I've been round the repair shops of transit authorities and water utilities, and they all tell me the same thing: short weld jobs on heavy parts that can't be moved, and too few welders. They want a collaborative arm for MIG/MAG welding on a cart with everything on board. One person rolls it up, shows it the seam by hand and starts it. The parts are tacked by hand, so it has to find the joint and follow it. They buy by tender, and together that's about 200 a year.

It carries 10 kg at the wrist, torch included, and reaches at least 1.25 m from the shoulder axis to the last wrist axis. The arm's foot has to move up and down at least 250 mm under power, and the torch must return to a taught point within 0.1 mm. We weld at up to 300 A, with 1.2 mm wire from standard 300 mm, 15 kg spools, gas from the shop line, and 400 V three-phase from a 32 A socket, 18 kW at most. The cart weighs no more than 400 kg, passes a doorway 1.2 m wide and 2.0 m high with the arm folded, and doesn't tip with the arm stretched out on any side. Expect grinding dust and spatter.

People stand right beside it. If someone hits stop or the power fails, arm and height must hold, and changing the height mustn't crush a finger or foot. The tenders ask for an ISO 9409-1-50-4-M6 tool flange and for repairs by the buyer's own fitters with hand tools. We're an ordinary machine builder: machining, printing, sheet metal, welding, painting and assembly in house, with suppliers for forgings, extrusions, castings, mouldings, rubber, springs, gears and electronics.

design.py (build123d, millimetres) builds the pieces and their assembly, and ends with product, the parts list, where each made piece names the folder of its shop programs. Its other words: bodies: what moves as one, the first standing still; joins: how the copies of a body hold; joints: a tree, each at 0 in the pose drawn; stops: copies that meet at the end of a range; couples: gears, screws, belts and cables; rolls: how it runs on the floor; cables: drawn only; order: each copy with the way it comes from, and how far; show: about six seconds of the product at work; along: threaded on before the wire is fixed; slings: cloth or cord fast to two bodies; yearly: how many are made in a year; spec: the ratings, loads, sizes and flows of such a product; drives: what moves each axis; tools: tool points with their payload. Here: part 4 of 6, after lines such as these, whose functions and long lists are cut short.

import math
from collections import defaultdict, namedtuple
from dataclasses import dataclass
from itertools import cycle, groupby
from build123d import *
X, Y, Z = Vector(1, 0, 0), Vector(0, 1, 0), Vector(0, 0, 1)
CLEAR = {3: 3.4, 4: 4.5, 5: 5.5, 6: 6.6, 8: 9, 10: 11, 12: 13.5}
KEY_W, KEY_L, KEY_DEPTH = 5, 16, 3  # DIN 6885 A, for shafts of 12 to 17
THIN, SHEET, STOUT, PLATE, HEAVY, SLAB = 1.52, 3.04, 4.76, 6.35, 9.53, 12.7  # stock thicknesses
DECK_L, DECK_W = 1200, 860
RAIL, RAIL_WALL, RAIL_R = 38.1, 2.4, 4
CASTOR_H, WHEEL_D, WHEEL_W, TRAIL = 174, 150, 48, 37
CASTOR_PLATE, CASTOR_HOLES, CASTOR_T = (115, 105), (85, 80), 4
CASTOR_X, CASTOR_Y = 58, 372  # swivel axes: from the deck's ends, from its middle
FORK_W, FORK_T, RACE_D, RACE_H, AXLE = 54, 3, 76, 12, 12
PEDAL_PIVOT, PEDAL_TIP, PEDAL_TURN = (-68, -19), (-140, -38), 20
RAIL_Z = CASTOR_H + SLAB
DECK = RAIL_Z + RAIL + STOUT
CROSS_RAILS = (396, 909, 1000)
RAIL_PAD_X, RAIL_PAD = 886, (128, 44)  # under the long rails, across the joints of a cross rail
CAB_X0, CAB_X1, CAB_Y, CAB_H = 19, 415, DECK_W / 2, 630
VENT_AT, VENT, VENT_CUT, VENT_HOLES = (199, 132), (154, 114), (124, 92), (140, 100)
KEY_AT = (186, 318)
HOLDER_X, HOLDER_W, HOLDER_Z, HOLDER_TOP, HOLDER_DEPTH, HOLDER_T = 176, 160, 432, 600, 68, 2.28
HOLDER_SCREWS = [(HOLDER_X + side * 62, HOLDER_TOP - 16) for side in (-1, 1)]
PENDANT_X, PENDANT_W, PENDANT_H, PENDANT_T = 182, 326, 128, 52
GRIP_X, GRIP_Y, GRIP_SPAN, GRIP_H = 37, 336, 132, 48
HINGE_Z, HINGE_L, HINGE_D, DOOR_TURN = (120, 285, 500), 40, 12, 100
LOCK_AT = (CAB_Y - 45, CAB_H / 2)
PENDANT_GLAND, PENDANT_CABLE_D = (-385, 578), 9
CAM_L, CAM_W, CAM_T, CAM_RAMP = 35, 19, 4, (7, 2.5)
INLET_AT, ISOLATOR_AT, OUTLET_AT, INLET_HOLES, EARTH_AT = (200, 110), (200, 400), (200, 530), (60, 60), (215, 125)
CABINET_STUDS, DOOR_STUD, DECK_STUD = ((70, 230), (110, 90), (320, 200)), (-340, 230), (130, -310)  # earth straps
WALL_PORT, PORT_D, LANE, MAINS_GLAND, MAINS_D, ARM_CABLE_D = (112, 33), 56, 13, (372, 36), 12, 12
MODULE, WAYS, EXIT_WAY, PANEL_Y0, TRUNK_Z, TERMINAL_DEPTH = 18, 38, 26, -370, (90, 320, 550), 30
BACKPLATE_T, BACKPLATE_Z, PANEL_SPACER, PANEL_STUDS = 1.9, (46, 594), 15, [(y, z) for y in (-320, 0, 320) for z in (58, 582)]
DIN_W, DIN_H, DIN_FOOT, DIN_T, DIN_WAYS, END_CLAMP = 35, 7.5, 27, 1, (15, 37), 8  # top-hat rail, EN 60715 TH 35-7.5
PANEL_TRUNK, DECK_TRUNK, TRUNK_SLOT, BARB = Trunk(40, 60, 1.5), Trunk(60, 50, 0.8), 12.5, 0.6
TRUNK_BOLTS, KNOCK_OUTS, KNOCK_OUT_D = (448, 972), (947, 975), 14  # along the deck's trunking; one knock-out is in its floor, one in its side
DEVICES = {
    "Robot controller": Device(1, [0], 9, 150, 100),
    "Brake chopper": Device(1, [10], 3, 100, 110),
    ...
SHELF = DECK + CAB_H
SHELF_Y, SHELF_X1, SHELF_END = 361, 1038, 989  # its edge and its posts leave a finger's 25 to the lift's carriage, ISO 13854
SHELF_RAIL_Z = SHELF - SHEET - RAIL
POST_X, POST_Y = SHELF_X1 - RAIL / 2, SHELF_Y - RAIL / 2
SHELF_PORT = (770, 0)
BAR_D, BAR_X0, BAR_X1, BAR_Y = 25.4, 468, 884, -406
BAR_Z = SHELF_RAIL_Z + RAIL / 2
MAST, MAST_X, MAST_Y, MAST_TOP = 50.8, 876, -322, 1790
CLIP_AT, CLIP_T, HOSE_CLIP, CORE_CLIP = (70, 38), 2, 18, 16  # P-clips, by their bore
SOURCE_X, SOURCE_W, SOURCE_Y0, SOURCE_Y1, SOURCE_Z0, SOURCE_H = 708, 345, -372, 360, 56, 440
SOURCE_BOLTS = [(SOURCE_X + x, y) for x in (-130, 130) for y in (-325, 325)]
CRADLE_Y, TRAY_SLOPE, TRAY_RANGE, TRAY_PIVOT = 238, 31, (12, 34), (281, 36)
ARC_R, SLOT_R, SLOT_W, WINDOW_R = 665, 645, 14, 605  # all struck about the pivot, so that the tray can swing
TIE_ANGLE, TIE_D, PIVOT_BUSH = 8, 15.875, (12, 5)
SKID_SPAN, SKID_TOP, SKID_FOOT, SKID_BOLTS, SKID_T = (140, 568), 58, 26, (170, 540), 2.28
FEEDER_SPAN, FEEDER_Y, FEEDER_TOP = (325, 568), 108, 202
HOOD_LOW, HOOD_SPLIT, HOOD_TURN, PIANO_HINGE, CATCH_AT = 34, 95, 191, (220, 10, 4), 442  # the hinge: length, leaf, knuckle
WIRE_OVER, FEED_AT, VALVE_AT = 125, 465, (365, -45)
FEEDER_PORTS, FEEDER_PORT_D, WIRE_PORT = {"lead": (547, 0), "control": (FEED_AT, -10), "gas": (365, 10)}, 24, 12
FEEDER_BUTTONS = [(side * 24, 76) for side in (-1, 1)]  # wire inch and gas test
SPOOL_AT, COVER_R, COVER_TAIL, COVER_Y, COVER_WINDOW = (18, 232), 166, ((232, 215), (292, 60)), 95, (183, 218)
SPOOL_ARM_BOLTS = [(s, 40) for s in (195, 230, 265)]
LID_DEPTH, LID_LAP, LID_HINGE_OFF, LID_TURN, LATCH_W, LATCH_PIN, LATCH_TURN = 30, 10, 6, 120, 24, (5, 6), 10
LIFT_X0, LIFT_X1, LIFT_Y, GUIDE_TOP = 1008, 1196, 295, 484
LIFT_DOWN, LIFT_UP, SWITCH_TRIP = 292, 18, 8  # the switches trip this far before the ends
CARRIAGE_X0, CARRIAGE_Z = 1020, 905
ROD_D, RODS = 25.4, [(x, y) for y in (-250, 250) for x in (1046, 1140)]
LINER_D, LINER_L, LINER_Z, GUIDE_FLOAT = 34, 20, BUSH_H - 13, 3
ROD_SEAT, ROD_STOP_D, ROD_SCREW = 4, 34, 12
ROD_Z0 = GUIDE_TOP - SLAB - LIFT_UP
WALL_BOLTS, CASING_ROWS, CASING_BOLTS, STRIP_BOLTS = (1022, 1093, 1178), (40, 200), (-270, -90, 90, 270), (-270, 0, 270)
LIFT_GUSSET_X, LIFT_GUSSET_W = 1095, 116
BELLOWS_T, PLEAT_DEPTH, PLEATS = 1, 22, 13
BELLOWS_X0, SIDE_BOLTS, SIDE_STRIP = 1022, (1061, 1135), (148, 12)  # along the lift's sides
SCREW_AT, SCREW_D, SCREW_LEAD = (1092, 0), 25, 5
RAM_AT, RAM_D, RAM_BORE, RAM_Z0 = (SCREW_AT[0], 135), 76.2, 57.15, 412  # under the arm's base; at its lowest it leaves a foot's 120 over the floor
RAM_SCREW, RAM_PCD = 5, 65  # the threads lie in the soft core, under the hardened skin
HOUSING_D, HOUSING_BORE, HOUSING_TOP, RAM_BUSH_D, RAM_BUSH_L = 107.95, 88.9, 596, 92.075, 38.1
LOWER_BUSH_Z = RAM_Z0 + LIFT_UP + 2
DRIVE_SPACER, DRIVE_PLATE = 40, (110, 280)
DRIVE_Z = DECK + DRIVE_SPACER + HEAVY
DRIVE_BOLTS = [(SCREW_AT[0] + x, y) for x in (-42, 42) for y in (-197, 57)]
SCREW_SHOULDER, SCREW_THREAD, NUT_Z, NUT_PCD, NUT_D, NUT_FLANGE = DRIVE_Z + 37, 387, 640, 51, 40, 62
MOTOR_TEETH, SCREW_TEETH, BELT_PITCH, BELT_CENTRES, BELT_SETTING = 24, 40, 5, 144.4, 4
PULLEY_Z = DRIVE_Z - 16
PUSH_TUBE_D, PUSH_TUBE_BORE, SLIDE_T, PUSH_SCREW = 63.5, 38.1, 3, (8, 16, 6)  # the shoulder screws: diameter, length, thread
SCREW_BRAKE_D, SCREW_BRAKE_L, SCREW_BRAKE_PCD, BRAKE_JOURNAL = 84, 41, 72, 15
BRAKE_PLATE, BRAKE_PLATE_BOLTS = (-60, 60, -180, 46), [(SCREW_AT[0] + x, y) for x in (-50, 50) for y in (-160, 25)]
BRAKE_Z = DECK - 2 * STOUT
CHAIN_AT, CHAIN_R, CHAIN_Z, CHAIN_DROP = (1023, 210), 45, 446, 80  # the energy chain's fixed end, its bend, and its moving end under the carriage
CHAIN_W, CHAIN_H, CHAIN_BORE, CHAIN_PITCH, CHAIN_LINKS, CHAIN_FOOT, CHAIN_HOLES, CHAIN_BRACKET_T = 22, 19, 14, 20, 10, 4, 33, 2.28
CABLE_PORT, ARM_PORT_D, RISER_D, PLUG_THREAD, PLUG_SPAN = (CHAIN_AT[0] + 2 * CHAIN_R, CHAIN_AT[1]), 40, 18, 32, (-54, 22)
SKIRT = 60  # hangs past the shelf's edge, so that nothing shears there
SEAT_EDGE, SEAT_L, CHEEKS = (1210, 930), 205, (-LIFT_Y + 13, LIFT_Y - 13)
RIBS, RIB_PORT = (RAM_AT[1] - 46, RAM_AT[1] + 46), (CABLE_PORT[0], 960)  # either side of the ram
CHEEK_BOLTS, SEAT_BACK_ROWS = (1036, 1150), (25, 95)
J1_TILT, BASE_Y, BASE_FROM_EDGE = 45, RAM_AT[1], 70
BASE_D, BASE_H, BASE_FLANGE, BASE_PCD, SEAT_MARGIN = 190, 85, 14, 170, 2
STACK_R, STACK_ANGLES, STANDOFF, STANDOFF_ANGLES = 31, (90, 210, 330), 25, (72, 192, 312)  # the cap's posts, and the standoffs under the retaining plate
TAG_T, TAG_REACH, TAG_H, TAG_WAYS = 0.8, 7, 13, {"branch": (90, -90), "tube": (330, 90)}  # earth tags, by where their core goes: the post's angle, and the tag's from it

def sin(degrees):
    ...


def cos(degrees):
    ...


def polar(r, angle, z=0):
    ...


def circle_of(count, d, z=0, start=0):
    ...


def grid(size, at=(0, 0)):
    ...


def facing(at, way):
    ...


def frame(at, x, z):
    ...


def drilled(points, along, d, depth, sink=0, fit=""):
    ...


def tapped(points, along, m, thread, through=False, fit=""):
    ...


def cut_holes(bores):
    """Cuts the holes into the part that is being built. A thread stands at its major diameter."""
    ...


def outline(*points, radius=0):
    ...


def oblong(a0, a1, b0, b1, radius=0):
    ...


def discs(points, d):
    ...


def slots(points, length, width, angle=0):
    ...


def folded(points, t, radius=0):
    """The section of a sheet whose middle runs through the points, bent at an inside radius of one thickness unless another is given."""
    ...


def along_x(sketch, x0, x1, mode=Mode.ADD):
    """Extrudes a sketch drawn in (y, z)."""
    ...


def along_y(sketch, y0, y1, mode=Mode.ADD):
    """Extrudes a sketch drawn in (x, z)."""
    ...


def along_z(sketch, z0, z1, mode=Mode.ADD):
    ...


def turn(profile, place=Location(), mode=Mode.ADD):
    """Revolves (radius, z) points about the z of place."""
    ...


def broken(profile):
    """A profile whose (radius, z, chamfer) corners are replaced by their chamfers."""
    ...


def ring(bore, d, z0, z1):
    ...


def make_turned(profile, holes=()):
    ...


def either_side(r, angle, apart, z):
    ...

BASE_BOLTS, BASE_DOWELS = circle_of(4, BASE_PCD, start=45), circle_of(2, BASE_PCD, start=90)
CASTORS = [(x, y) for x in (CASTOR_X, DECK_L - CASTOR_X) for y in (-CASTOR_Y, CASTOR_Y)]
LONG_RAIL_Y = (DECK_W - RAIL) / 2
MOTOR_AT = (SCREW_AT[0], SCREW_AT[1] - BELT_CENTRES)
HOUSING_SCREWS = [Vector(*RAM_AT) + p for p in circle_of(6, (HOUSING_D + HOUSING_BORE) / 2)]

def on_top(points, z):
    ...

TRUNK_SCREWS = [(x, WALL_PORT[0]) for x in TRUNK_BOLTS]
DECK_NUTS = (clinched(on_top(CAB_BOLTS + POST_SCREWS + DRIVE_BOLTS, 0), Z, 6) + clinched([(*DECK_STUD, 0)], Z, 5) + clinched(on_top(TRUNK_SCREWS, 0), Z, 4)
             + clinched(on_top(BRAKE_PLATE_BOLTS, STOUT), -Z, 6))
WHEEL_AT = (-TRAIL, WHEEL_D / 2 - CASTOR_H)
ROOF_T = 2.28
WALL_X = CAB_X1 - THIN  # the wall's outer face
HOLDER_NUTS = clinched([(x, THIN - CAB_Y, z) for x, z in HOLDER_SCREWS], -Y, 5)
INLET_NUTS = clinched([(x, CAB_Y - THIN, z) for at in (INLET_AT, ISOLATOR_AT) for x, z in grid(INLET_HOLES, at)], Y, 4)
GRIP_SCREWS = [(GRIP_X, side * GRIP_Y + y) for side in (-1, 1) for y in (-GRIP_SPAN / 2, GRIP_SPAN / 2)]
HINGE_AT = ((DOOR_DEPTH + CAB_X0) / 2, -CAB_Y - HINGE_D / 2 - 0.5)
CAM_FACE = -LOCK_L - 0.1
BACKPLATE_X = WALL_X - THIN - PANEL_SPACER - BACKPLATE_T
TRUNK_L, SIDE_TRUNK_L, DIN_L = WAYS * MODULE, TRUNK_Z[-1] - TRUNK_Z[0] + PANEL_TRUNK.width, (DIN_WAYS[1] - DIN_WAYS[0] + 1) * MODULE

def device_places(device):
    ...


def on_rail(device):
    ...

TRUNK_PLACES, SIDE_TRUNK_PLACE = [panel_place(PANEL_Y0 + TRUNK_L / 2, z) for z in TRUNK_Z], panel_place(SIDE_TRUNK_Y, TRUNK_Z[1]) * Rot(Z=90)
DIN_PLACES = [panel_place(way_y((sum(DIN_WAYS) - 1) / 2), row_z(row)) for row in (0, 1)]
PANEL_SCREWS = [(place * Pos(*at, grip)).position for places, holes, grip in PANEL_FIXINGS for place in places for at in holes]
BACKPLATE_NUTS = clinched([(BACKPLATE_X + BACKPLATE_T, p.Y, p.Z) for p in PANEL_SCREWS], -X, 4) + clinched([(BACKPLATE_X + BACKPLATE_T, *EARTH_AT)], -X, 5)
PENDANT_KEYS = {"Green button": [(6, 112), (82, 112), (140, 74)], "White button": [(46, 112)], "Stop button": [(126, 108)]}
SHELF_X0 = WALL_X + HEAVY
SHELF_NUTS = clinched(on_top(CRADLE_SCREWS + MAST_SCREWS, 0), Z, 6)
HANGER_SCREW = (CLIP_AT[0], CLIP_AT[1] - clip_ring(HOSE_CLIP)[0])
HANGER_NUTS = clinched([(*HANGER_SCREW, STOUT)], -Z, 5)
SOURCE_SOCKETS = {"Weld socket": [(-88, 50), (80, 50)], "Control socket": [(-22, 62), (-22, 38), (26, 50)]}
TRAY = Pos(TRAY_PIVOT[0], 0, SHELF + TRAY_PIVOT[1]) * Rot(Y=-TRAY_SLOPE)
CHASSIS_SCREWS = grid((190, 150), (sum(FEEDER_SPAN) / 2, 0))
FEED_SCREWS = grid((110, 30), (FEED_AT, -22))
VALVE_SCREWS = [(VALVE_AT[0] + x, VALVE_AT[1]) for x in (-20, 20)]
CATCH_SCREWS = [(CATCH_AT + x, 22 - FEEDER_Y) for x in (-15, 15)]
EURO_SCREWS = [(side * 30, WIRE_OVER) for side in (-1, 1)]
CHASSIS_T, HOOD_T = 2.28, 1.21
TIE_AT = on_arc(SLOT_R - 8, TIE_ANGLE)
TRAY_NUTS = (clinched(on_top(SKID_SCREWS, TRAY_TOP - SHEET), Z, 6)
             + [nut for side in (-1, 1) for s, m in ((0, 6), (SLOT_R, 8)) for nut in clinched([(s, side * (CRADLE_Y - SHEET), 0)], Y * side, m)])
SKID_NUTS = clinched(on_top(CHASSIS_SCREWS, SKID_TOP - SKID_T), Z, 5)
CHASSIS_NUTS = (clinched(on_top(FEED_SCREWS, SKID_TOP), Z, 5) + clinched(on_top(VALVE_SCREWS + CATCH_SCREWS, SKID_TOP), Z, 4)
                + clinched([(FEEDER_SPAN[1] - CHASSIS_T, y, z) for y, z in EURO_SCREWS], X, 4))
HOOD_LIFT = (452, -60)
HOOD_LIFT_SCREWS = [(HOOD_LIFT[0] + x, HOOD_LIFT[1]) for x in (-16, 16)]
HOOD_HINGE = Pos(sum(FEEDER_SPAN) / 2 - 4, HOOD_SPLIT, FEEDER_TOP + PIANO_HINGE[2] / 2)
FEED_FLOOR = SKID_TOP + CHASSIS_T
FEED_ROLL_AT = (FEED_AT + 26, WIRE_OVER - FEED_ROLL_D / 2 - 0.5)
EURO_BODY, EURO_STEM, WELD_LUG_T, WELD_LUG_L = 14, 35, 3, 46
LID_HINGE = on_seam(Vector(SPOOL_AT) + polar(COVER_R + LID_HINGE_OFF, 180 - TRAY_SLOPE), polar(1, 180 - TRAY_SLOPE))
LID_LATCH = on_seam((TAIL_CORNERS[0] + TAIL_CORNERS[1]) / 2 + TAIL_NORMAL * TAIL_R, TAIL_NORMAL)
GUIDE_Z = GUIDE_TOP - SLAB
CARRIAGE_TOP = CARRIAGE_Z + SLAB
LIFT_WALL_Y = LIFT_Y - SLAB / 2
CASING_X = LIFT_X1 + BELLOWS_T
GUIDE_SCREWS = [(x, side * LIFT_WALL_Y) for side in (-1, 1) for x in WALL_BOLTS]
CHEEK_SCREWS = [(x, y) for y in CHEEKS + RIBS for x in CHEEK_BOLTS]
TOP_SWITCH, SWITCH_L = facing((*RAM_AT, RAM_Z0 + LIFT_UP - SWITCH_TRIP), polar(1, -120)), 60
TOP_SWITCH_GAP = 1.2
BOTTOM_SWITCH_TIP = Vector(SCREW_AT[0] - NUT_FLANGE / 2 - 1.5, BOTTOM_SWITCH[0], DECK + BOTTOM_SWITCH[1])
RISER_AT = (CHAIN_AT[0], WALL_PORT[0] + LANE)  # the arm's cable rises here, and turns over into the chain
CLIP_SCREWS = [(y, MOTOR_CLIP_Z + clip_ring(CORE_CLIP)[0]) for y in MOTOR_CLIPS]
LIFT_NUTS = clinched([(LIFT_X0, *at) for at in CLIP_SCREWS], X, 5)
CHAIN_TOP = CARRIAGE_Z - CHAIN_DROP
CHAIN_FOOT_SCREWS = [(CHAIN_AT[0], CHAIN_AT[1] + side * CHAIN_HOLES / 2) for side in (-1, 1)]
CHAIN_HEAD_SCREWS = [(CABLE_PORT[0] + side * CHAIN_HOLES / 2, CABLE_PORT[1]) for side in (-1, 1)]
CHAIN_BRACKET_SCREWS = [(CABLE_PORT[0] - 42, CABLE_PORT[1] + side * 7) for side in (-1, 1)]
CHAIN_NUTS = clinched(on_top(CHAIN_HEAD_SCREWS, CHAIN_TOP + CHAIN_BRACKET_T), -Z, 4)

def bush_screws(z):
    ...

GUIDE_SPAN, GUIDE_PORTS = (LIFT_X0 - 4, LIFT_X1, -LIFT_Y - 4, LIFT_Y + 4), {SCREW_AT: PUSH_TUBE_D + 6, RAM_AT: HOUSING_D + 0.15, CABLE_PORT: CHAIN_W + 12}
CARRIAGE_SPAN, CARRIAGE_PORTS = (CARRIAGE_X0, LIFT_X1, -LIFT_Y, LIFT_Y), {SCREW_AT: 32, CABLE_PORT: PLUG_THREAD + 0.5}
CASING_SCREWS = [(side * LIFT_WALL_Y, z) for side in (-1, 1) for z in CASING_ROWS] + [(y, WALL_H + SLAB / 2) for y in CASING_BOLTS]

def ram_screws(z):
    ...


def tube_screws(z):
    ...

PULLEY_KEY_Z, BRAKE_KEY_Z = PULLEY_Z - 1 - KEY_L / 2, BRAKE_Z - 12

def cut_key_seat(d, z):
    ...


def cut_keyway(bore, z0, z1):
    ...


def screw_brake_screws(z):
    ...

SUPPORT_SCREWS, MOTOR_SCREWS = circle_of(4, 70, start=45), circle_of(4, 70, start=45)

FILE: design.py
def make_lift_motor():
    with BuildPart() as motor:
        along_z(oblong(-30, 30, -30, 30, 3), 0, 8)
        along_z(outline(*[p for a in range(0, 360, 90) for p in either_side(30, a, 18, 0)]), 8, 150)
        along_z(oblong(-42, -28, -9, 9, 2), 100, 140)  # power, brake and encoder plugs
        turn(ring(0, 50, -3, 0))
        turn([(0, -3), (7.05, -3), (7.05, 12), (15, 12), (15, 80), (0, 80)], mode=Mode.SUBTRACT)
        cut_holes(drilled(MOTOR_SCREWS, Z, CLEAR[5], 8))
    return motor.part


def make_lift_motor_shaft():
    with BuildPart() as shaft:
        turn(broken([(0, -36), (7, -36, 0.5), (7, 12.05), (14.5, 12.05), (14.5, 79.95), (0, 79.95)]))
        cut_key_seat(14, PULLEY_KEY_Z - DRIVE_Z)
    return shaft.part


def drive_plate_holes():
    return tapped([Vector(*SCREW_AT, HEAVY) + p for p in SUPPORT_SCREWS], -Z, 6, HEAVY, through=True)


def make_drive_plate():
    middle = (DRIVE_BOLTS[0][1] + DRIVE_BOLTS[1][1]) / 2
    with BuildPart() as plate:
        along_z(oblong(SCREW_AT[0] - DRIVE_PLATE[0] / 2, SCREW_AT[0] + DRIVE_PLATE[0] / 2, middle - DRIVE_PLATE[1] / 2, middle + DRIVE_PLATE[1] / 2, 8), 0, HEAVY)
        along_z(discs([SCREW_AT], 57.5) + discs(DRIVE_BOLTS, 7.5), 0, HEAVY, Mode.SUBTRACT)
        for points, d in (([MOTOR_AT], 50.5), ([Vector(*MOTOR_AT) + p for p in MOTOR_SCREWS], 6.8)):  # the motor slides to tension the belt
            along_z(slots(points, d + BELT_SETTING, d, 90), 0, HEAVY, Mode.SUBTRACT)
        cut_holes(drive_plate_holes())
    return plate.part

def drive_spacer_profile():
    return broken([(3.75, 0), (7.5, 0, 0.3), (7.5, DRIVE_SPACER, 0.3), (3.75, DRIVE_SPACER)])


def make_drive_spacer():
    return make_turned(drive_spacer_profile())


def pulley_r(teeth):
    return teeth * BELT_PITCH / (2 * math.pi) - 0.57


def pulley_holes(bore):
    return tapped([(bore / 2 + 8, 0, -4)], -X, 5, 5.8, through=True)


def make_pulley(teeth, bore):
    r = pulley_r(teeth)
    with BuildPart() as pulley:
        turn([(bore / 2, 0), (bore / 2 + 8, 0), (bore / 2 + 8, -8), (r + 3.5, -8), (r + 3.5, -9.5), (r, -9.5), (r, -26.5), (r + 3.5, -26.5), (r + 3.5, -28), (bore / 2, -28)])
        with Locations((0, 0, -18)):
            with PolarLocations(r, teeth):
                Box(4.3, 3.1, 17, mode=Mode.SUBTRACT)
        cut_keyway(bore, -28, 0)
        cut_holes(pulley_holes(bore))
    return pulley.part


def make_lift_belt():  # its teeth are left off
    small, large = pulley_r(MOTOR_TEETH), pulley_r(SCREW_TEETH)
    lean = math.degrees(math.asin((large - small) / BELT_CENTRES))
    with BuildPart() as belt:
        for grow, mode in ((1.75, Mode.ADD), (0, Mode.SUBTRACT)):
            a, b = [polar(large + grow, k) for k in (-lean, 90, 180 + lean)], [polar(small + grow, k) - Y * BELT_CENTRES for k in (180 + lean, 270, -lean)]
            along_z(Face(Wire([Edge.make_three_point_arc(*a), Edge.make_line(a[2], b[0]), Edge.make_three_point_arc(*b), Edge.make_line(b[2], a[0])])), -25.5, -10.5, mode)
    return belt.part


def make_limit_switch():
    return make_turned(ring(0, 8, -SWITCH_L, 0))


# The seat's face: its z is J1, its x points down the slope, and its origin is the middle of the arm's base
SEAT = Pos(SEAT_EDGE[0], BASE_Y, SEAT_EDGE[1]) * Rot(Y=J1_TILT) * Pos(-BASE_FROM_EDGE)


def seat_plate_holes():
    return tapped(BASE_BOLTS, -Z, 8, SLAB, through=True) + drilled(BASE_DOWELS, -Z, 7.98, SLAB, fit="ream")


def make_seat_plate():
    """Its lower edge swells out under the whole of the arm's foot."""
    with BuildPart() as plate:
        with BuildSketch():
            add(oblong(BASE_FROM_EDGE - SEAT_L, BASE_FROM_EDGE, -LIFT_Y - BASE_Y, LIFT_Y - BASE_Y))
            Circle(BASE_D / 2 + SEAT_MARGIN)
            fillet(vertices().filter_by(lambda v: abs(v.X - BASE_FROM_EDGE) < 0.01 and abs(v.Y) < BASE_D / 2), 15)
            Circle(ARM_PORT_D / 2, mode=Mode.SUBTRACT)
        extrude(amount=-SLAB)
        cut_holes(seat_plate_holes())
    return plate.part


SEAT_HEEL = (SEAT * Pos(BASE_FROM_EDGE - SEAT_L, 0, -SLAB)).position
SEAT_KNEE = SEAT_HEEL.Z - (SEAT_HEEL.X - CARRIAGE_X0) * sin(J1_TILT) / cos(J1_TILT)


def seat_cheek_holes():
    return tapped([(x, 0, CARRIAGE_TOP) for x in CHEEK_BOLTS], Z, 8, 16) + tapped([(CARRIAGE_X0, 0, CARRIAGE_TOP + z) for z in SEAT_BACK_ROWS], X, 5, 10)


def make_seat_cheek(port=False):
    """The cheeks close the seat's ends; the ribs, which have a port for the arm's cables, stand beside the ram."""
    toe = SEAT_HEEL.Z - (LIFT_X1 - SEAT_HEEL.X) * sin(J1_TILT) / cos(J1_TILT)
    with BuildPart() as cheek:
        along_y(outline((CARRIAGE_X0, CARRIAGE_TOP), (LIFT_X1, CARRIAGE_TOP), (LIFT_X1, toe), (SEAT_HEEL.X + 2, SEAT_HEEL.Z - 2), (CARRIAGE_X0, SEAT_KNEE - 4)), -SLAB / 2, SLAB / 2)
        if port:
            along_y(discs([RIB_PORT], ARM_PORT_D), -SLAB, SLAB, Mode.SUBTRACT)
        cut_holes(seat_cheek_holes())
    return cheek.part


SEAT_BACK_SCREWS = [(y, CARRIAGE_TOP + z) for y in CHEEKS + RIBS[:1] for z in SEAT_BACK_ROWS]


def make_seat_back():
    x = CARRIAGE_X0 - THIN / 2
    with BuildPart() as back:
        along_y(folded([(x, CARRIAGE_Z - SKIRT), (x, SEAT_KNEE), (SEAT_HEEL.X - 2, SEAT_KNEE + SEAT_HEEL.X - 2 - x)], THIN), -LIFT_Y, LIFT_Y)
        along_x(discs(SEAT_BACK_SCREWS, CLEAR[5]), x - THIN, x + THIN, Mode.SUBTRACT)
    return back.part


# ======== Putting it together

PLACES, BODIES = defaultdict(list), defaultdict(list, cart=[])
JOINS, JOINTS, COUPLES, STOPS, DRIVES, WHEELS = [], [], [], [], [], []
HERE = Location()
FLIP = Rot(X=180)


class Bench:
    """Steps of assembly, written in one frame; what they put belongs to one body unless a step names another."""

    def __init__(self, body="cart", place=HERE):
        self.body, self.place, self.steps = body, place, []

    def at(self, point):
        return (self.place * Pos(Vector(point))).position

    def way(self, way):
        return self.at(way) - self.place.position

    def seen_from(self, place, body=None):
        """The same steps, written in another frame."""
        other = Bench(body or self.body, place)
        other.steps = self.steps
        return other

    def copy(self, name, place=HERE, body=None):
        PLACES[name].append(self.place * place)
        BODIES[body or self.body].append(copy := f"{name}-{len(PLACES[name])}")
        return copy

    def step(self, copies, way=Z, travel=80):
        self.steps.append({"put": copies, "in_place": way} if isinstance(way, str) else {"put": copies, "from": self.way(way), "travel": travel})
        return copies

    def put(self, name, place=HERE, way=Z, travel=80, body=None):
        return self.step([self.copy(name, place, body)], way, travel)[0]

    def put_all(self, name, places, way=Z, travel=80, body=None):
        return self.step([self.copy(name, place, body) for place in places], way, travel)

    def screws(self, kind, m, length, points, way, body=None, travel=0):
        """Screws whose heads bear at the points; they come from way."""
        return self.put_all(f"{kind} screw M{m}x{length}", [facing(p, way) for p in points], way, travel or length + 12, body)

    def detour(self, *moves):
        """The last step's way out takes several straight moves."""
        self.steps[-1] = {"put": self.steps[-1]["put"], "path": [self.way(move) for move in moves]}

    def aside(self, lid, move):
        """A lid stands open for the last step."""
        self.steps[-1]["aside"] = {copy: self.way(move) for copy in lid}

    def fit(self, name, other, way=Z, travel=200):
        """Puts on what was built aside."""
        self.steps.append({"group": name, "steps": other.steps})
        self.step([f"@{name}"], way, travel)

    def put_sheet(self, name, nuts, place=HERE, way=Z, travel=80):
        """A sheet piece whose self-clinching nuts are pressed in first."""
        aside = Bench(self.body, self.place * place)
        sheet = aside.put(name)
        for (m, _), row in groupby(nuts, lambda nut: (nut.d, tuple(nut.along))):
            row = list(row)
            join("press", sheet, *aside.put_all(f"Clinch nut M{m}", [facing(nut.at, -nut.along) for nut in row], -row[0].along, 15))
        self.fit(name.lower(), aside, way, travel)
        return sheet

    def grommet(self, sheet, d, at, way):
        join("press", sheet, self.put(f"Grommet {d}", facing(at, way), way, 40))

    def clip(self, bore, place, length):
        """A P-clip and its screw, which stands on the z of place."""
        bench = self.seen_from(self.place * place)
        bench.put(f"P-clip {bore}", travel=40)
        bench.screws("Button", 5, length, [Z * CLIP_T], Z)

    def earth_screw(self, place, length):
        """An earth lug, screwed to a clinch nut through sheet that is masked there; the lug points along the x of place."""
        bench = self.seen_from(self.place * place)
        bench.put("Earth lug")
        bench.put("Lock washer", Pos(Z=1))
        bench.screws("Button", 5, length, [Z * 1.6], Z)

    def earth(self, sheet, place):
        """A stud for an earth strap, masked when the sheet is coated; the lug points along the x of place."""
        bench = self.seen_from(self.place * place)
        join("weld", sheet, bench.put("Weld stud", travel=20))
        for name, z in (("Earth lug", 1), ("Lock washer", 2), ("Nut M5", 2.6)):
            bench.put(name, Pos(Z=z), travel=20)

    def joint(self, name, kind, on, moves, at, axis, **words):
        JOINTS.append({"name": name, "type": kind, "on": on, "moves": moves, "at": self.at(at), "axis": self.way(axis), **words})


def join(kind, first, *others):
    JOINS.extend([first, other, kind] for other in others)


DECK_EARTH, DOOR_EARTH = frame((*DECK_STUD, DECK), -Y, Z), frame((THIN, *DOOR_STUD), -Z, X)
CABINET_EARTHS = [frame((x, THIN - CAB_Y, z), -Z, Y) for x, z in CABINET_STUDS]


def build_deck(cart):
    z = RAIL_Z + RAIL / 2
    sides = cart.put_all("Long rail", [frame((DECK_L, -LONG_RAIL_Y, z), Z, -X), frame((0, LONG_RAIL_Y, z), Z, X)])
    across = cart.put_all("Cross rail", [frame((x, RAIL - DECK_W / 2, z), Z, Y) for x in CROSS_RAILS])
    ends = cart.put_all("End rail", [frame((RAIL / 2, -DECK_W / 2, z), Z, Y), frame((DECK_L - RAIL / 2, DECK_W / 2, z), Z, -Y)])
    plate = cart.put_sheet("Deck plate", DECK_NUTS, Pos(Z=RAIL_Z + RAIL))
    pads = cart.put_all("Castor pad", [Pos(x, y, CASTOR_H) for x, y in CASTORS], -Z)
    rail_pads = cart.put_all("Rail pad", [Pos(RAIL_PAD_X, side * (DECK_W / 2 - RAIL_R - RAIL_PAD[1] / 2), RAIL_Z - HEAVY) for side in (-1, 1)], -Z)
    walls = cart.put_all("Lift wall", [Pos(0, side * LIFT_WALL_Y, DECK) for side in (-1, 1)])
    back = cart.put_sheet("Lift back", LIFT_NUTS, Pos(Z=DECK), -X)
    gussets = cart.put_all("Lift gusset", [frame((LIFT_GUSSET_X, side * LIFT_Y, DECK), Y * side, X * side) for side in (-1, 1)])
    join("weld", plate, *sides, *across, *ends, *walls, back, *gussets)
    for k in (0, 1):
        join("weld", sides[k], *across, *ends, *pads[k::2], rail_pads[k])
        join("weld", ends[k], *pads[2 * k:2 * k + 2])
        join("weld", walls[k], back, gussets[k])
    cart.earth_screw(DECK_EARTH, 10)
    for k, (x, y) in enumerate(CASTORS, 1):
        castor = cart.seen_from(Pos(x, y, CASTOR_H) * Rot(Z=180 * (x > CASTOR_X)))
        axle, fork, wheel, pedal = frame((WHEEL_AT[0], 0, WHEEL_AT[1]), X, Y), f"fork {k}", f"wheel {k}", f"pedal {k}"
        unit = castor.step([castor.copy("Castor plate"), castor.copy("Castor fork", body=fork), castor.copy("Castor wheel", axle, wheel),
                            castor.copy("Castor tread", axle, wheel), castor.copy("Castor pedal", body=pedal)], -Z)
        castor.screws("Cap", 10, 16, on_top(grid(CASTOR_HOLES), -CASTOR_T), -Z)
        castor.joint(f"swivel {k}", "hinge", "cart", fork, (0, 0, -CASTOR_T - RACE_H), Z)
        castor.joint(wheel, "hinge", fork, wheel, axle.position, Y)
        castor.joint(f"castor brake {k}", "hinge", fork, pedal, (PEDAL_PIVOT[0], 0, PEDAL_PIVOT[1] - 2), -Y, range=[0, PEDAL_TURN], holds_by=[unit[4], unit[1]])
        WHEELS.append([wheel, unit[3]])


def build_lift_drive():
    drive = Bench()
    axis, motor = Vector(*SCREW_AT), Vector(*MOTOR_AT)
    drive.put("Drive plate", Pos(Z=DRIVE_Z - HEAVY))
    support = drive.step([drive.copy("Screw support", Pos(axis + Z * DRIVE_Z)), drive.copy("Support races", Pos(axis + Z * DRIVE_Z), "lift screw")])
    drive.screws("Cap", 6, 25, [axis + p + Z * (DRIVE_Z + 15) for p in SUPPORT_SCREWS], Z)
    screw = Bench("carriage", Pos(axis))
    spindle, nut = screw.step([screw.copy("Ball screw", Pos(Z=SCREW_SHOULDER), "lift screw"), screw.copy("Ball nut", Pos(Z=NUT_Z))])
    screw.put("Push tube", Pos(Z=NUT_Z))
    screw.screws("Cap", 6, 20, circle_of(4, NUT_PCD, NUT_Z - 10, 45), -Z)
    drive.fit("ball screw", screw, Z, 130)
    drive.put("Lock nut", Pos(axis + Z * DRIVE_Z), -Z, body="lift screw")
    case, shaft = drive.step([drive.copy("Lift motor", Pos(motor + Z * DRIVE_Z)), drive.copy("Lift motor shaft", Pos(motor + Z * DRIVE_Z), "lift motor")])
    drive.screws("Cap", 5, 25, [motor + p + Z * (DRIVE_Z + 8) for p in MOTOR_SCREWS], Z)
    for name, below in (("Thick washer", 0), ("Nut M5", 2)):
        drive.put_all(name, [facing(motor + p + Z * (DRIVE_Z - HEAVY - below), -Z) for p in MOTOR_SCREWS], -Z, 20)
    hubs = (("Motor pulley", motor, 14, "lift motor", shaft), ("Screw pulley", axis, 17, "lift screw", spindle))
    for at, bore, z, body, keyed in [(at, bore, PULLEY_KEY_Z, body, keyed) for _, at, bore, body, keyed in hubs] + [(axis, BRAKE_JOURNAL, BRAKE_KEY_Z, "lift screw", spindle)]:
        join("press", keyed, drive.put("Parallel key", Pos(at + X * (bore / 2 - KEY_DEPTH) + Z * z), X, 20, body))
    loop = Bench()  # with the motor slid in, both pulleys go on together, with the belt round them
    pulleys = [loop.put(name, Pos(at + Z * PULLEY_Z), body=body) for name, at, _, body, _ in hubs]
    belt = loop.put("Lift belt", Pos(axis + Z * PULLEY_Z), "wound")
    drive.fit("pulleys", loop, -Z, 90)
    for _, at, bore, body, _ in hubs:
        drive.screws("Set", 5, 6, [at + X * (bore / 2 + 8) + Z * (PULLEY_Z - 4)], X, body)
        drive.joint(body, "hinge", "cart", body, at + Z * DRIVE_Z, Z)
    drive.joint("lift", "slide", "cart", "carriage", axis + Z * GUIDE_TOP, Z, range=[-LIFT_DOWN, LIFT_UP])
    COUPLES.append({"follows": "lift screw", "drive": "lift", "ratio": -360 / SCREW_LEAD, "between": [spindle, nut], "unit": True})
    COUPLES.append({"follows": "lift motor", "drive": "lift screw", "between": pulleys, "belt": belt})
    DRIVES.append({"joint": "lift", "by": [case, shaft], "rated": 2390, "peak": 7000, "speed": 30, "brake": True})
    return drive


def build_lift(cart):
    for y, z in CLIP_SCREWS:
        cart.clip(CORE_CLIP, frame((LIFT_X0 + SHEET, y, DECK + z), -Y, X), 10)
    cart.put_all("Drive spacer", [Pos(x, y, DECK) for x, y in DRIVE_BOLTS])
    cart.fit("lift drive", build_lift_drive(), Z, 300)
    cart.screws("Cap", 6, 60, on_top(DRIVE_BOLTS, DRIVE_Z), Z)
    brake = Bench(place=Pos(*SCREW_AT, BRAKE_Z))
    brake.seen_from(Pos(Z=BRAKE_Z)).put("Brake plate")
    brake.step([brake.copy("Screw brake"), brake.copy("Screw brake rotor", body="lift screw")], -Z)
    brake.screws("Cap", 4, 45, screw_brake_screws(-SCREW_BRAKE_L), -Z)
    cart.fit("screw brake", brake, -Z, 60)
    cart.screws("Cap", 6, 16, on_top(BRAKE_PLATE_BOLTS, BRAKE_Z), -Z)
    switch = Bench()
    switch.put("Limit switch", facing(BOTTOM_SWITCH_TIP, X))
    switch.put("Switch nut", facing((LIFT_X0, 0, BOTTOM_SWITCH_TIP.Z), -X), -X, 20)
    cart.fit("lower switch", switch, -X)
    cart.put("Switch nut", facing((LIFT_X0 + SHEET, 0, BOTTOM_SWITCH_TIP.Z), X), X)
    cart.detour(X * 50, Y * 70, Z * 200)
    cart.put("Slide washer", Pos(*SCREW_AT, CARRIAGE_Z - SLIDE_T), body="carriage")
    cart.grommet("Lift back-1", PORT_D, (LIFT_X0, WALL_PORT[0], DECK + WALL_PORT[1]), -X)
    column = Bench()
    guide = column.put("Guide plate", Pos(Z=GUIDE_Z))
    column.grommet(guide, RISER_D, (*RISER_AT, GUIDE_TOP), Z)
    housing = column.put("Ram housing", Pos(*RAM_AT, DECK), -Z, 140)
    join("glue", housing, guide, *[column.put("Ram bush", Pos(*RAM_AT, z), Z, 180) for z in (LOWER_BUSH_Z, HOUSING_TOP - RAM_BUSH_L)])
    bushes = [column.step([column.copy("Linear bush", Pos(x, y, GUIDE_TOP)), column.copy("Bush liner", Pos(x, y, GUIDE_TOP + LINER_Z))])[0] for x, y in RODS]
    rods = column.put_all("Guide rod", [Pos(x, y, ROD_Z0) for x, y in RODS], Z, 160, "carriage")
    stops = column.put_all("Rod stop", [Pos(x, y, ROD_Z0) for x, y in RODS], -Z, body="carriage")
    column.screws("Cap", ROD_SCREW, 20, on_top(RODS, ROD_Z0 - STOUT), -Z, "carriage")
    ram = column.put("Guide ram", Pos(*RAM_AT, RAM_Z0), Z, 200, "carriage")
    join("press", ram, buffer := column.put("Ram buffer", Pos(*RAM_AT, CARRIAGE_Z), body="carriage"))
    switch = column.seen_from(TOP_SWITCH)
    switch.put("Limit switch", Pos(Z=RAM_D / 2 + TOP_SWITCH_GAP) * FLIP, travel=30)
    switch.put("Switch nut", Pos(Z=HOUSING_D / 2), travel=55)
    column.put("Carriage plate", Pos(Z=CARRIAGE_Z), body="carriage")
    column.screws("Cap", RAM_SCREW, 25, [Vector(*RAM_AT) + p for p in ram_screws(CARRIAGE_TOP)], Z, "carriage")
    column.put_all("Washer M12", [Pos(x, y, CARRIAGE_TOP) for x, y in RODS], body="carriage")
    column.screws("Cap", ROD_SCREW, 30, on_top(RODS, CARRIAGE_TOP + 2.5), Z, "carriage")
    column.put("Arm connector", Pos(*CABLE_PORT, CARRIAGE_Z), -Z, body="carriage")
    column.put("Connector nut", Pos(*CABLE_PORT, CARRIAGE_TOP), body="carriage")
    column.seen_from(HERE, "carriage").put_sheet("Chain bracket", CHAIN_NUTS, way=-Z)
    column.screws("Cap", 5, 12, on_top(CHAIN_BRACKET_SCREWS, CARRIAGE_Z - CHAIN_BRACKET_T), -Z, "carriage")
    column.detour(Z * -25, X * -200)
    column.step([column.copy("Energy chain fixed end", Pos(*CHAIN_AT, GUIDE_Z)), column.copy("Energy chain moving end", Pos(*CABLE_PORT, CHAIN_TOP), "carriage")], -X, 200)
    column.screws("Button", 4, 12, on_top(CHAIN_FOOT_SCREWS, GUIDE_Z - CHAIN_FOOT), -Z)
    for point, side in zip(on_top(CHAIN_HEAD_SCREWS, CHAIN_TOP - CHAIN_FOOT), (-1, 1)):
        column.screws("Button", 4, 10, [point], -Z, "carriage")
        column.detour(Z * -25, X * side * 200)
    cart.fit("column", column, Z, 480)
    cart.screws("Cap", 6, 16, [p + Z * (DECK - STOUT) for p in HOUSING_SCREWS], -Z)
    cart.put_all("Thick washer M6", [Pos(p) for p in on_top(GUIDE_SCREWS, GUIDE_TOP)])
    cart.screws("Cap", 6, 25, on_top(GUIDE_SCREWS, GUIDE_TOP + 3), Z)
    cart.screws("Cap", 5, 12, bush_screws(GUIDE_TOP + 3), Z)
    cart.detour(Z * 120, X * 250)
    cart.put_all("Shoulder screw", [Pos(p) for p in tube_screws(CARRIAGE_Z - SLIDE_T + PUSH_SCREW[1])], Z, 40, "carriage")
    STOPS.extend([{"joint": "lift", "at": -LIFT_DOWN, "between": [buffer, housing]}, {"joint": "lift", "at": LIFT_UP, "between": [stops[0], bushes[0]]}])
    seat = Bench("carriage")
    cheeks = seat.put_all("Seat cheek", [Pos(Y=y) for y in CHEEKS])
    ribs = seat.put_all("Seat rib", [Pos(Y=y) for y in RIBS])
    join("weld", plate := seat.put("Seat plate", SEAT, X + Z), *cheeks, *ribs)
    seat.grommet(ribs[1], ARM_PORT_D, (RIB_PORT[0], RIBS[1] + SLAB / 2, RIB_PORT[1]), Y)
    seat.seen_from(SEAT).grommet(plate, ARM_PORT_D, (0, 0, 0), Z)
    seat.put("Seat back", way=-X)
    seat.screws("Button", 5, 10, [(CARRIAGE_X0 - THIN, y, z) for y, z in SEAT_BACK_SCREWS], -X)
    cart.fit("seat", seat)
    cart.screws("Cap", 8, 25, on_top(CHEEK_SCREWS, CARRIAGE_Z), -Z, "carriage")
    cart.detour(Z * -50, X * 250)
    cart.put("Bellows", way=X, travel=200, body="carriage")
    cart.put("Lift casing", Pos(Z=DECK), X)
    cart.screws("Button", 5, 10, [(CASING_X + THIN, y, DECK + z) for y, z in CASING_SCREWS], X)
    cart.put("Bellows strip", Pos(CASING_X, 0, CARRIAGE_Z), -Y, 2 * LIFT_Y + 20, "carriage")
    cart.screws("Button", 5, 12, [(CASING_X + SHEET, y, CARRIAGE_Z + SLAB / 2) for y in STRIP_BOLTS], X, "carriage")
    for side in (-1, 1):
        for edge, z, body in ((GUIDE_SPAN[3], GUIDE_Z + SLAB / 2, "cart"), (CARRIAGE_SPAN[3], CARRIAGE_Z + SLAB / 2, "carriage")):
            cart.put("Side strip", frame((sum(SIDE_BOLTS) / 2, side * (edge + BELLOWS_T), z), X, Y * side), Y * side, body=body)
            cart.screws("Button", 5, 10, [(x, side * (edge + BELLOWS_T + THIN), z) for x in SIDE_BOLTS], Y * side, body)


def build_panel():
    panel = Bench(place=Pos(Z=DECK))
    panel.put_sheet("Backplate", BACKPLATE_NUTS)
    rails = panel.put_all("DIN rail", DIN_PLACES, -X)
    trunks = [*panel.put_all("Panel trunking", TRUNK_PLACES, -X), panel.put("Side trunking", SIDE_TRUNK_PLACE, -X)]
    for name, device in DEVICES.items():
        if not on_rail(device):
            panel.put_all(name, device_places(device), -X)
    panel.screws("Button", 4, 8, PANEL_SCREWS, -X)
    panel.earth_screw(frame((BACKPLATE_X, *EARTH_AT), Y, -X), 8)
    for name, device in DEVICES.items():
        if on_rail(device):
            join("snap", rails[device.row], *panel.put_all(name, device_places(device), -X))
    for rail, place in zip(rails, DIN_PLACES):
        join("snap", rail, *panel.put_all("End clamp", [place * Pos(side * (DIN_L - MODULE + END_CLAMP) / 2) for side in (-1, 1)], -X))
    for trunk, lid in zip(trunks, [*panel.put_all("Panel trunking lid", TRUNK_PLACES, -X), panel.put("Side trunking lid", SIDE_TRUNK_PLACE, -X)]):
        join("snap", trunk, lid)
    return panel


def fit_panel(cart):
    def on_studs(x):
        return [facing((x, y, DECK + z), -X) for y, z in PANEL_STUDS]

    cart.fit("panel", build_panel(), -X, 450)
    cart.put_all("Washer M6", on_studs(BACKPLATE_X), -X)
    cart.put_all("Nut M6", on_studs(BACKPLATE_X - 1.6), -X)


def build_deck_trunking(cart):
    way = cart.seen_from(Pos(0, WALL_PORT[0], DECK))
    trunk = way.put("Deck trunking")
    cart.screws("Button", 4, 10, on_top(TRUNK_SCREWS, DECK + DECK_TRUNK.t), Z)
    way.grommet(trunk, KNOCK_OUT_D, (KNOCK_OUTS[0], -LANE, DECK_TRUNK.t), Z)
    way.grommet(trunk, KNOCK_OUT_D, (KNOCK_OUTS[1], -DECK_TRUNK.width / 2, WALL_PORT[1]), -Y)
    join("snap", trunk, way.put("Deck trunking lid"))


def build_cabinet():
    box = Bench(place=Pos(Z=DECK))
    wall = box.put("Cabinet wall")
    front, back = box.put_sheet("Cabinet front", HOLDER_NUTS, way=-Y), box.put_sheet("Cabinet back", INLET_NUTS, way=Y)
    join("weld", wall, front, back, box.put("Cable duct", way=X), box.put("Coil hook", way=X))
    join("weld", wall, *box.put_all("Panel stud", [facing((WALL_X - THIN, *at), -X) for at in PANEL_STUDS], -X))
    join("weld", box.put("Cabinet sill", way=-X), front, back)
    join("weld", box.put("Cabinet roof"), front, back, wall)
    join("weld", front, *box.put_all("Hinge pin half", [Pos(*HINGE_AT, z) for z in HINGE_Z], -Y))
    for place in CABINET_EARTHS:
        box.earth(front, place)
    box.put("Filter fan", frame((VENT_AT[0], -CAB_Y, VENT_AT[1]), X, -Y), -Y)
    box.screws("Button", 4, 6, [(x, THIN - CAB_Y, z) for x, z in grid(VENT_HOLES, VENT_AT)], Y)
    box.put("Outlet filter", frame((OUTLET_AT[0], CAB_Y, OUTLET_AT[1]), -X, Y), Y)
    box.screws("Button", 4, 6, [(x, CAB_Y - THIN, z) for x, z in grid(VENT_HOLES, OUTLET_AT)], -Y)
    for name, at in (("Mains inlet", INLET_AT), ("Main switch", ISOLATOR_AT)):
        box.put(name, frame((at[0], CAB_Y, at[1]), X, Y), Y)
        box.screws("Button", 4, 10, [(x, CAB_Y + 6, z) for x, z in grid(INLET_HOLES, at)], Y)
    join("press", wall, box.put("Cable entry", frame((WALL_X, *WALL_PORT), Y, X), X))
    for name, nut, at, way in (("Key switch", "Key switch nut", Vector(KEY_AT[0], -CAB_Y, KEY_AT[1]), -Y), ("Cable gland", "Gland nut", Vector(WALL_X, *PENDANT_GLAND), X),
                               ("Mains gland", "Gland nut", Vector(WALL_X, *MAINS_GLAND), X)):
        box.put(name, facing(at, way), way)
        box.put(nut, facing(at - way * THIN, -way), -way)
    box.detour(X * -40, Y * -100, Z * -100)
    box.put_all("Bridge handle", [Pos(GRIP_X, side * GRIP_Y, CAB_H) for side in (-1, 1)])
    box.screws("Cap", 6, 12, on_top(GRIP_SCREWS, CAB_H - ROOF_T), -Z, travel=60)
    box.put("Pendant holder", way=-Y)
    box.screws("Button", 5, 6, [(x, -CAB_Y - HOLDER_T, z) for x, z in HOLDER_SCREWS], -Y)
    return box


def build_door():
    door = Bench("door", Pos(Z=DECK))
    join("weld", leaf := door.put("Cabinet door"), *door.put_all("Hinge socket half", [Pos(*HINGE_AT, z) for z in HINGE_Z], -Y))
    door.earth(leaf, DOOR_EARTH)
    join("glue", leaf, door.put("Door seal", way=X))
    lock = frame((0, *LOCK_AT), Y, -X)
    unit = door.step([door.copy("Lock barrel", lock), door.copy("Lock plug", lock * Rot(Z=90), "lock")], -X)
    door.put("Lock nut M19", lock * Pos(Z=-THIN - 3), X)
    door.put("Lock cam", lock * Rot(Z=90), X, body="lock")
    door.screws("Button", 5, 6, [(CAM_T - CAM_FACE, *LOCK_AT)], X, "lock")
    door.joint("door", "hinge", "cart", "door", (*HINGE_AT, HINGE_Z[1]), Z, range=[0, DOOR_TURN], lifts_off=True, holds_by="hand")
    door.joint("lock", "hinge", "door", "lock", lock.position, X, range=[0, 90], holds_by=unit)
    return door


def build_pendant(cart):
    pendant = cart.seen_from(frame((PENDANT_X, 0.5 - CAB_Y - HOLDER_DEPTH, DECK + HOLDER_Z), X, -Y))
    keys = [pendant.copy(name, Pos(*at)) for name, points in PENDANT_KEYS.items() for at in points]
    case, *_ = pendant.step([pendant.copy("Pendant case"), pendant.copy("Pendant screen"), pendant.copy("Soft keys"), *[pendant.copy("Key strip", Pos(x, 52)) for x in (-130, 112)], *keys], Y, 200)
    join("rests", case, "Pendant holder-1")


def build_source(cart):
    source = cart.seen_from(Pos(SOURCE_X, SOURCE_Y0, DECK))
    bumpers = [source.copy("Source bumper", Pos(Z=SOURCE_Z0 + 42) * Rot(Y=a)) for a in (0, 180)]
    sockets = [source.copy(name, facing((x, 0, SOURCE_Z0 + z), -Y)) for name, points in SOURCE_SOCKETS.items() for x, z in points]
    source.step([source.copy("Source case"), source.copy("Source front"), source.copy("Source hood"), *bumpers, *sockets], Z, 700)
    cart.screws("Cap", 8, 16, on_top(SOURCE_BOLTS, DECK - STOUT), -Z)


def build_shelf():
    shelf = Bench()
    rails = shelf.put_all("Shelf rail", [frame((SHELF_X0, side * POST_Y, BAR_Z), Z, X) for side in (-1, 1)])
    across = shelf.put("Shelf cross rail", frame((SHELF_END - RAIL / 2, RAIL - SHELF_Y, BAR_Z), Z, Y))
    end = shelf.put("Shelf end", frame((WALL_X, 0, BAR_Z), -Z, X), -X)
    plate = shelf.put_sheet("Shelf plate", SHELF_NUTS, Pos(Z=SHELF - SHEET))
    posts = shelf.put_all("Post", [Pos(POST_X, side * POST_Y, DECK + PLATE) for side in (-1, 1)], -Z)
    feet = shelf.put_all("Post foot", [Pos(POST_X, side * POST_Y, DECK) for side in (-1, 1)], -Z)
    lugs = shelf.put_all("Bar lug", [frame((x, BAR_Y, BAR_Z), Y, X) for x in (BAR_X0 - STOUT, BAR_X1)], -Y)
    join("weld", rails[0], *lugs, shelf.put("Lead hook", Pos(Z=SHELF_RAIL_Z + RAIL - RAIL_R - STOUT), -Y))
    join("weld", plate, across, end)
    join("weld", shelf.put("Lift screen", way=X), across, *posts)
    for rail, post, foot in zip(rails, posts, feet):
        join("weld", rail, across, end, plate, post)
        join("weld", post, foot)
    for rail, side in zip(rails, (-1, 1)):
        join("press", rail, shelf.put("Tube plug", frame((SHELF_X1, side * POST_Y, BAR_Z), Z, X), X))
    shelf.grommet(plate, PORT_D, (*SHELF_PORT, SHELF), Z)
    shelf.put("Handle bar", frame((BAR_X0, BAR_Y, BAR_Z), Z, X), -Y)
    for x, way in ((BAR_X0 - STOUT, -X), (BAR_X1 + STOUT, X)):
        shelf.screws("Button", 8, 20, [(x, BAR_Y, BAR_Z)], way)
    return shelf


def build_mast():
    mast = Bench(place=Pos(MAST_X, MAST_Y))
    foot, tube = mast.put("Mast foot", Pos(Z=SHELF)), mast.put("Mast", Pos(Z=SHELF + PLATE))
    gussets = mast.put_all("Mast gusset", [frame((side * MAST / 2, 0, SHELF + PLATE), X * side, Y * -side) for side in (-1, 1)])
    join("weld", tube, foot, *gussets, mast.put_sheet("Mast hanger", HANGER_NUTS, Pos(Z=MAST_TOP)))
    join("weld", foot, *gussets)
    mast.clip(HOSE_CLIP, frame((*HANGER_SCREW, MAST_TOP), -X, -Z), 10)
    return mast


def build_cradle():
    cradle = Bench(place=Pos(Z=SHELF))
    tray = cradle.seen_from(TRAY, "tray")
    tray.put_sheet("Feeder tray", TRAY_NUTS)
    plates = {1: cradle.put("Far cradle plate", way=Y), -1: cradle.put("Near cradle plate", way=-Y)}
    cradle.put("Tie bar", frame((TIE_AT[0], -CRADLE_Y, TIE_AT[1]), X, Y), X)
    for side in plates:
        way, outside = Y * side, side * (CRADLE_Y + STOUT)
        cradle.screws("Button", 8, 16, [(TIE_AT[0], outside, TIE_AT[1])], way)
        tray.put("Pivot bush", facing(way * CRADLE_Y, way), way, 20)
        tray.put("Large washer M6", facing(way * (CRADLE_Y + PIVOT_BUSH[1]), way), way, 20)
        tray.screws("Button", 6, 16, [way * (CRADLE_Y + PIVOT_BUSH[1] + 1.6)], way)
        washer = tray.put("Large washer M8", facing((SLOT_R, outside, 0), way), way, 20)
        lever = tray.put("Clamping lever", frame((SLOT_R, outside + side * 2, 0), -X - Z, way), way, 30)
    limits = [slope - TRAY_SLOPE for slope in TRAY_RANGE]
    tray.joint("tilt", "hinge", "cart", "tray", (0, 0, 0), -Y, range=limits, holds_by=[washer, plates[-1]])
    STOPS.extend({"joint": "tilt", "at": at, "between": [lever, plates[-1]]} for at in limits)
    return cradle

def build_feeder():
    feeder = Bench("tray", TRAY)
    skid = feeder.put_sheet("Feeder skid", SKID_NUTS)
    for at in FEEDER_PORTS.values():
        feeder.grommet(skid, FEEDER_PORT_D, (*at, SKID_TOP - SKID_T), -Z)
    case = Bench("tray", TRAY)
    join("weld", chassis := case.put_sheet("Feeder chassis", CHASSIS_NUTS), side := case.put("Feeder side", way=Y))
    feeder.fit("feeder case", case)
    feeder.screws("Button", 5, 8, on_top(CHASSIS_SCREWS, FEED_FLOOR), Z)
    feeder.grommet(chassis, WIRE_PORT, (FEEDER_SPAN[0], 0, WIRE_OVER), -X)
    socket = feeder.seen_from(TRAY * frame((FEEDER_SPAN[1], 0, WIRE_OVER), Y, X))
    socket.put("Euro socket")
    feeder.screws("Button", 4, 8, [(FEEDER_SPAN[1] + 3, y, z) for y, z in EURO_SCREWS], X)
    socket.put("Weld lug", way=-Z, travel=40)
    for name, z in (("Washer M12", 0), ("Stem nut", 2.5)):
        socket.put(name, Pos(Z=-EURO_BODY - WELD_LUG_T - z) * FLIP, -Z, 40)
    feeder.put_all("Feeder button", [facing((FEEDER_SPAN[1], y, z), X) for y, z in FEEDER_BUTTONS], X, 30)
    feeder.put_all("Button nut", [facing((FEEDER_SPAN[1] - CHASSIS_T, y, z), -X) for y, z in FEEDER_BUTTONS], -X, 30)
    roll = frame((FEED_ROLL_AT[0], 0, FEED_ROLL_AT[1]), X, Y)
    unit = feeder.step([feeder.copy("Wire drive"), feeder.copy("Feed roll", roll, "feed roll")], Z, 160)
    feeder.screws("Button", 5, 10, on_top(FEED_SCREWS, FEED_FLOOR + 4), Z)
    feeder.joint("wire feed", "hinge", "tray", "feed roll", roll.position, Y)
    DRIVES.append({"joint": "wire feed", "by": unit, "rated": 3.5, "peak": 7, "speed": 1200})
    feeder.put("Gas valve", Pos(*VALVE_AT, FEED_FLOOR), Z, 160)
    catch = feeder.put("Hood catch", Pos(Z=FEED_FLOOR), -Y)
    feeder.screws("Button", 4, 8, on_top(VALVE_SCREWS + CATCH_SCREWS, FEED_FLOOR + 2), Z)
    hood = Bench("hood", TRAY)
    lid = hood.put("Feeder hood")
    hood.put("Hood grip", Pos(*HOOD_LIFT, FEEDER_TOP))
    hood.screws("Button", 4, 8, on_top(HOOD_LIFT_SCREWS, FEEDER_TOP - HOOD_T), -Z)
    feeder.fit("hood", hood)
    for panel, leaf in zip((side, lid), feeder.step([feeder.copy("Fixed hinge leaf", HOOD_HINGE), feeder.copy("Moving hinge leaf", HOOD_HINGE, "hood")])):
        join("weld", panel, leaf)
    feeder.joint("hood", "hinge", "tray", "hood", HOOD_HINGE.position, -X, range=[0, HOOD_TURN], holds_by=[catch, lid])
    feeder.put("Spool arm", way=Y)
    feeder.screws("Cap", 5, 16, [(s, FEEDER_Y + PLATE, z) for s, z in SPOOL_ARM_BOLTS], Y)
    feeder.put_all("Nut M5", [facing((s, FEEDER_Y - SKID_T, z), -Y) for s, z in SPOOL_ARM_BOLTS], -Y, 20)
    _, *lid = feeder.step([feeder.copy("Spool shell"), feeder.copy("Spool lid", body="spool lid"), feeder.copy("Spool latch", LID_LATCH, "spool latch")], -Y, 220)
    feeder.seen_from(TRAY * LID_HINGE).joint("spool lid", "hinge", "tray", "spool lid", (0, 0, 0), -Z, range=[0, LID_TURN], after={"spool latch": LATCH_TURN}, holds_by="hand")
    feeder.seen_from(TRAY * LID_LATCH).joint("spool latch", "hinge", "spool lid", "spool latch", LATCH_PIN, Z, range=[0, LATCH_TURN], holds_by=lid)
    hub, opened = frame((SPOOL_AT[0], 0, SPOOL_AT[1]), X, Y), Vector(0, -LID_DEPTH, 2 * COVER_R)
    unit = feeder.step([feeder.copy("Spool axle", hub), feeder.copy("Spool hub", hub, "spool")], -Y, 200)
    feeder.aside(lid, opened)
    feeder.screws("Cap", 12, 30, [hub.position + Y * (FEEDER_Y + PLATE)], Y)
    for name in ("Wire spool", "Spool nut"):
        feeder.put(name, hub, -Y, 160, "spool")
        feeder.aside(lid, opened)
    feeder.joint("spool", "hinge", "tray", "spool", hub.position, Y, holds_by=unit)
    return feeder


def across_joint(j):
    """From a drive's output to the socket that takes it, and back."""
    return Pos(Z=j.out_z) * FLIP


def socket_place(j, socket):
    r, angle, *_ = j.board.sockets[socket]
    return Pos(polar(r, angle, j.board_top)) * Rot(Z=angle) * FLIP


def tag_place(j, way):
    post, turned = TAG_WAYS[way]
    return Pos(polar(STACK_R, post, j.board_top)) * Rot(Z=post + turned) * FLIP


def build_board(body, j, place, name):
    """Only the power sockets that this joint uses are fitted."""
    board = Bench(body, place)
    bare = board.put(j.board.name, Pos(Z=j.board_z) * Rot(Y=180))
    for socket in ("motor", "in", *ONWARD[name]):
        join("solder", bare, board.put(j.board.sockets[socket][2].name, socket_place(j, socket), -Z, 30))
    return board
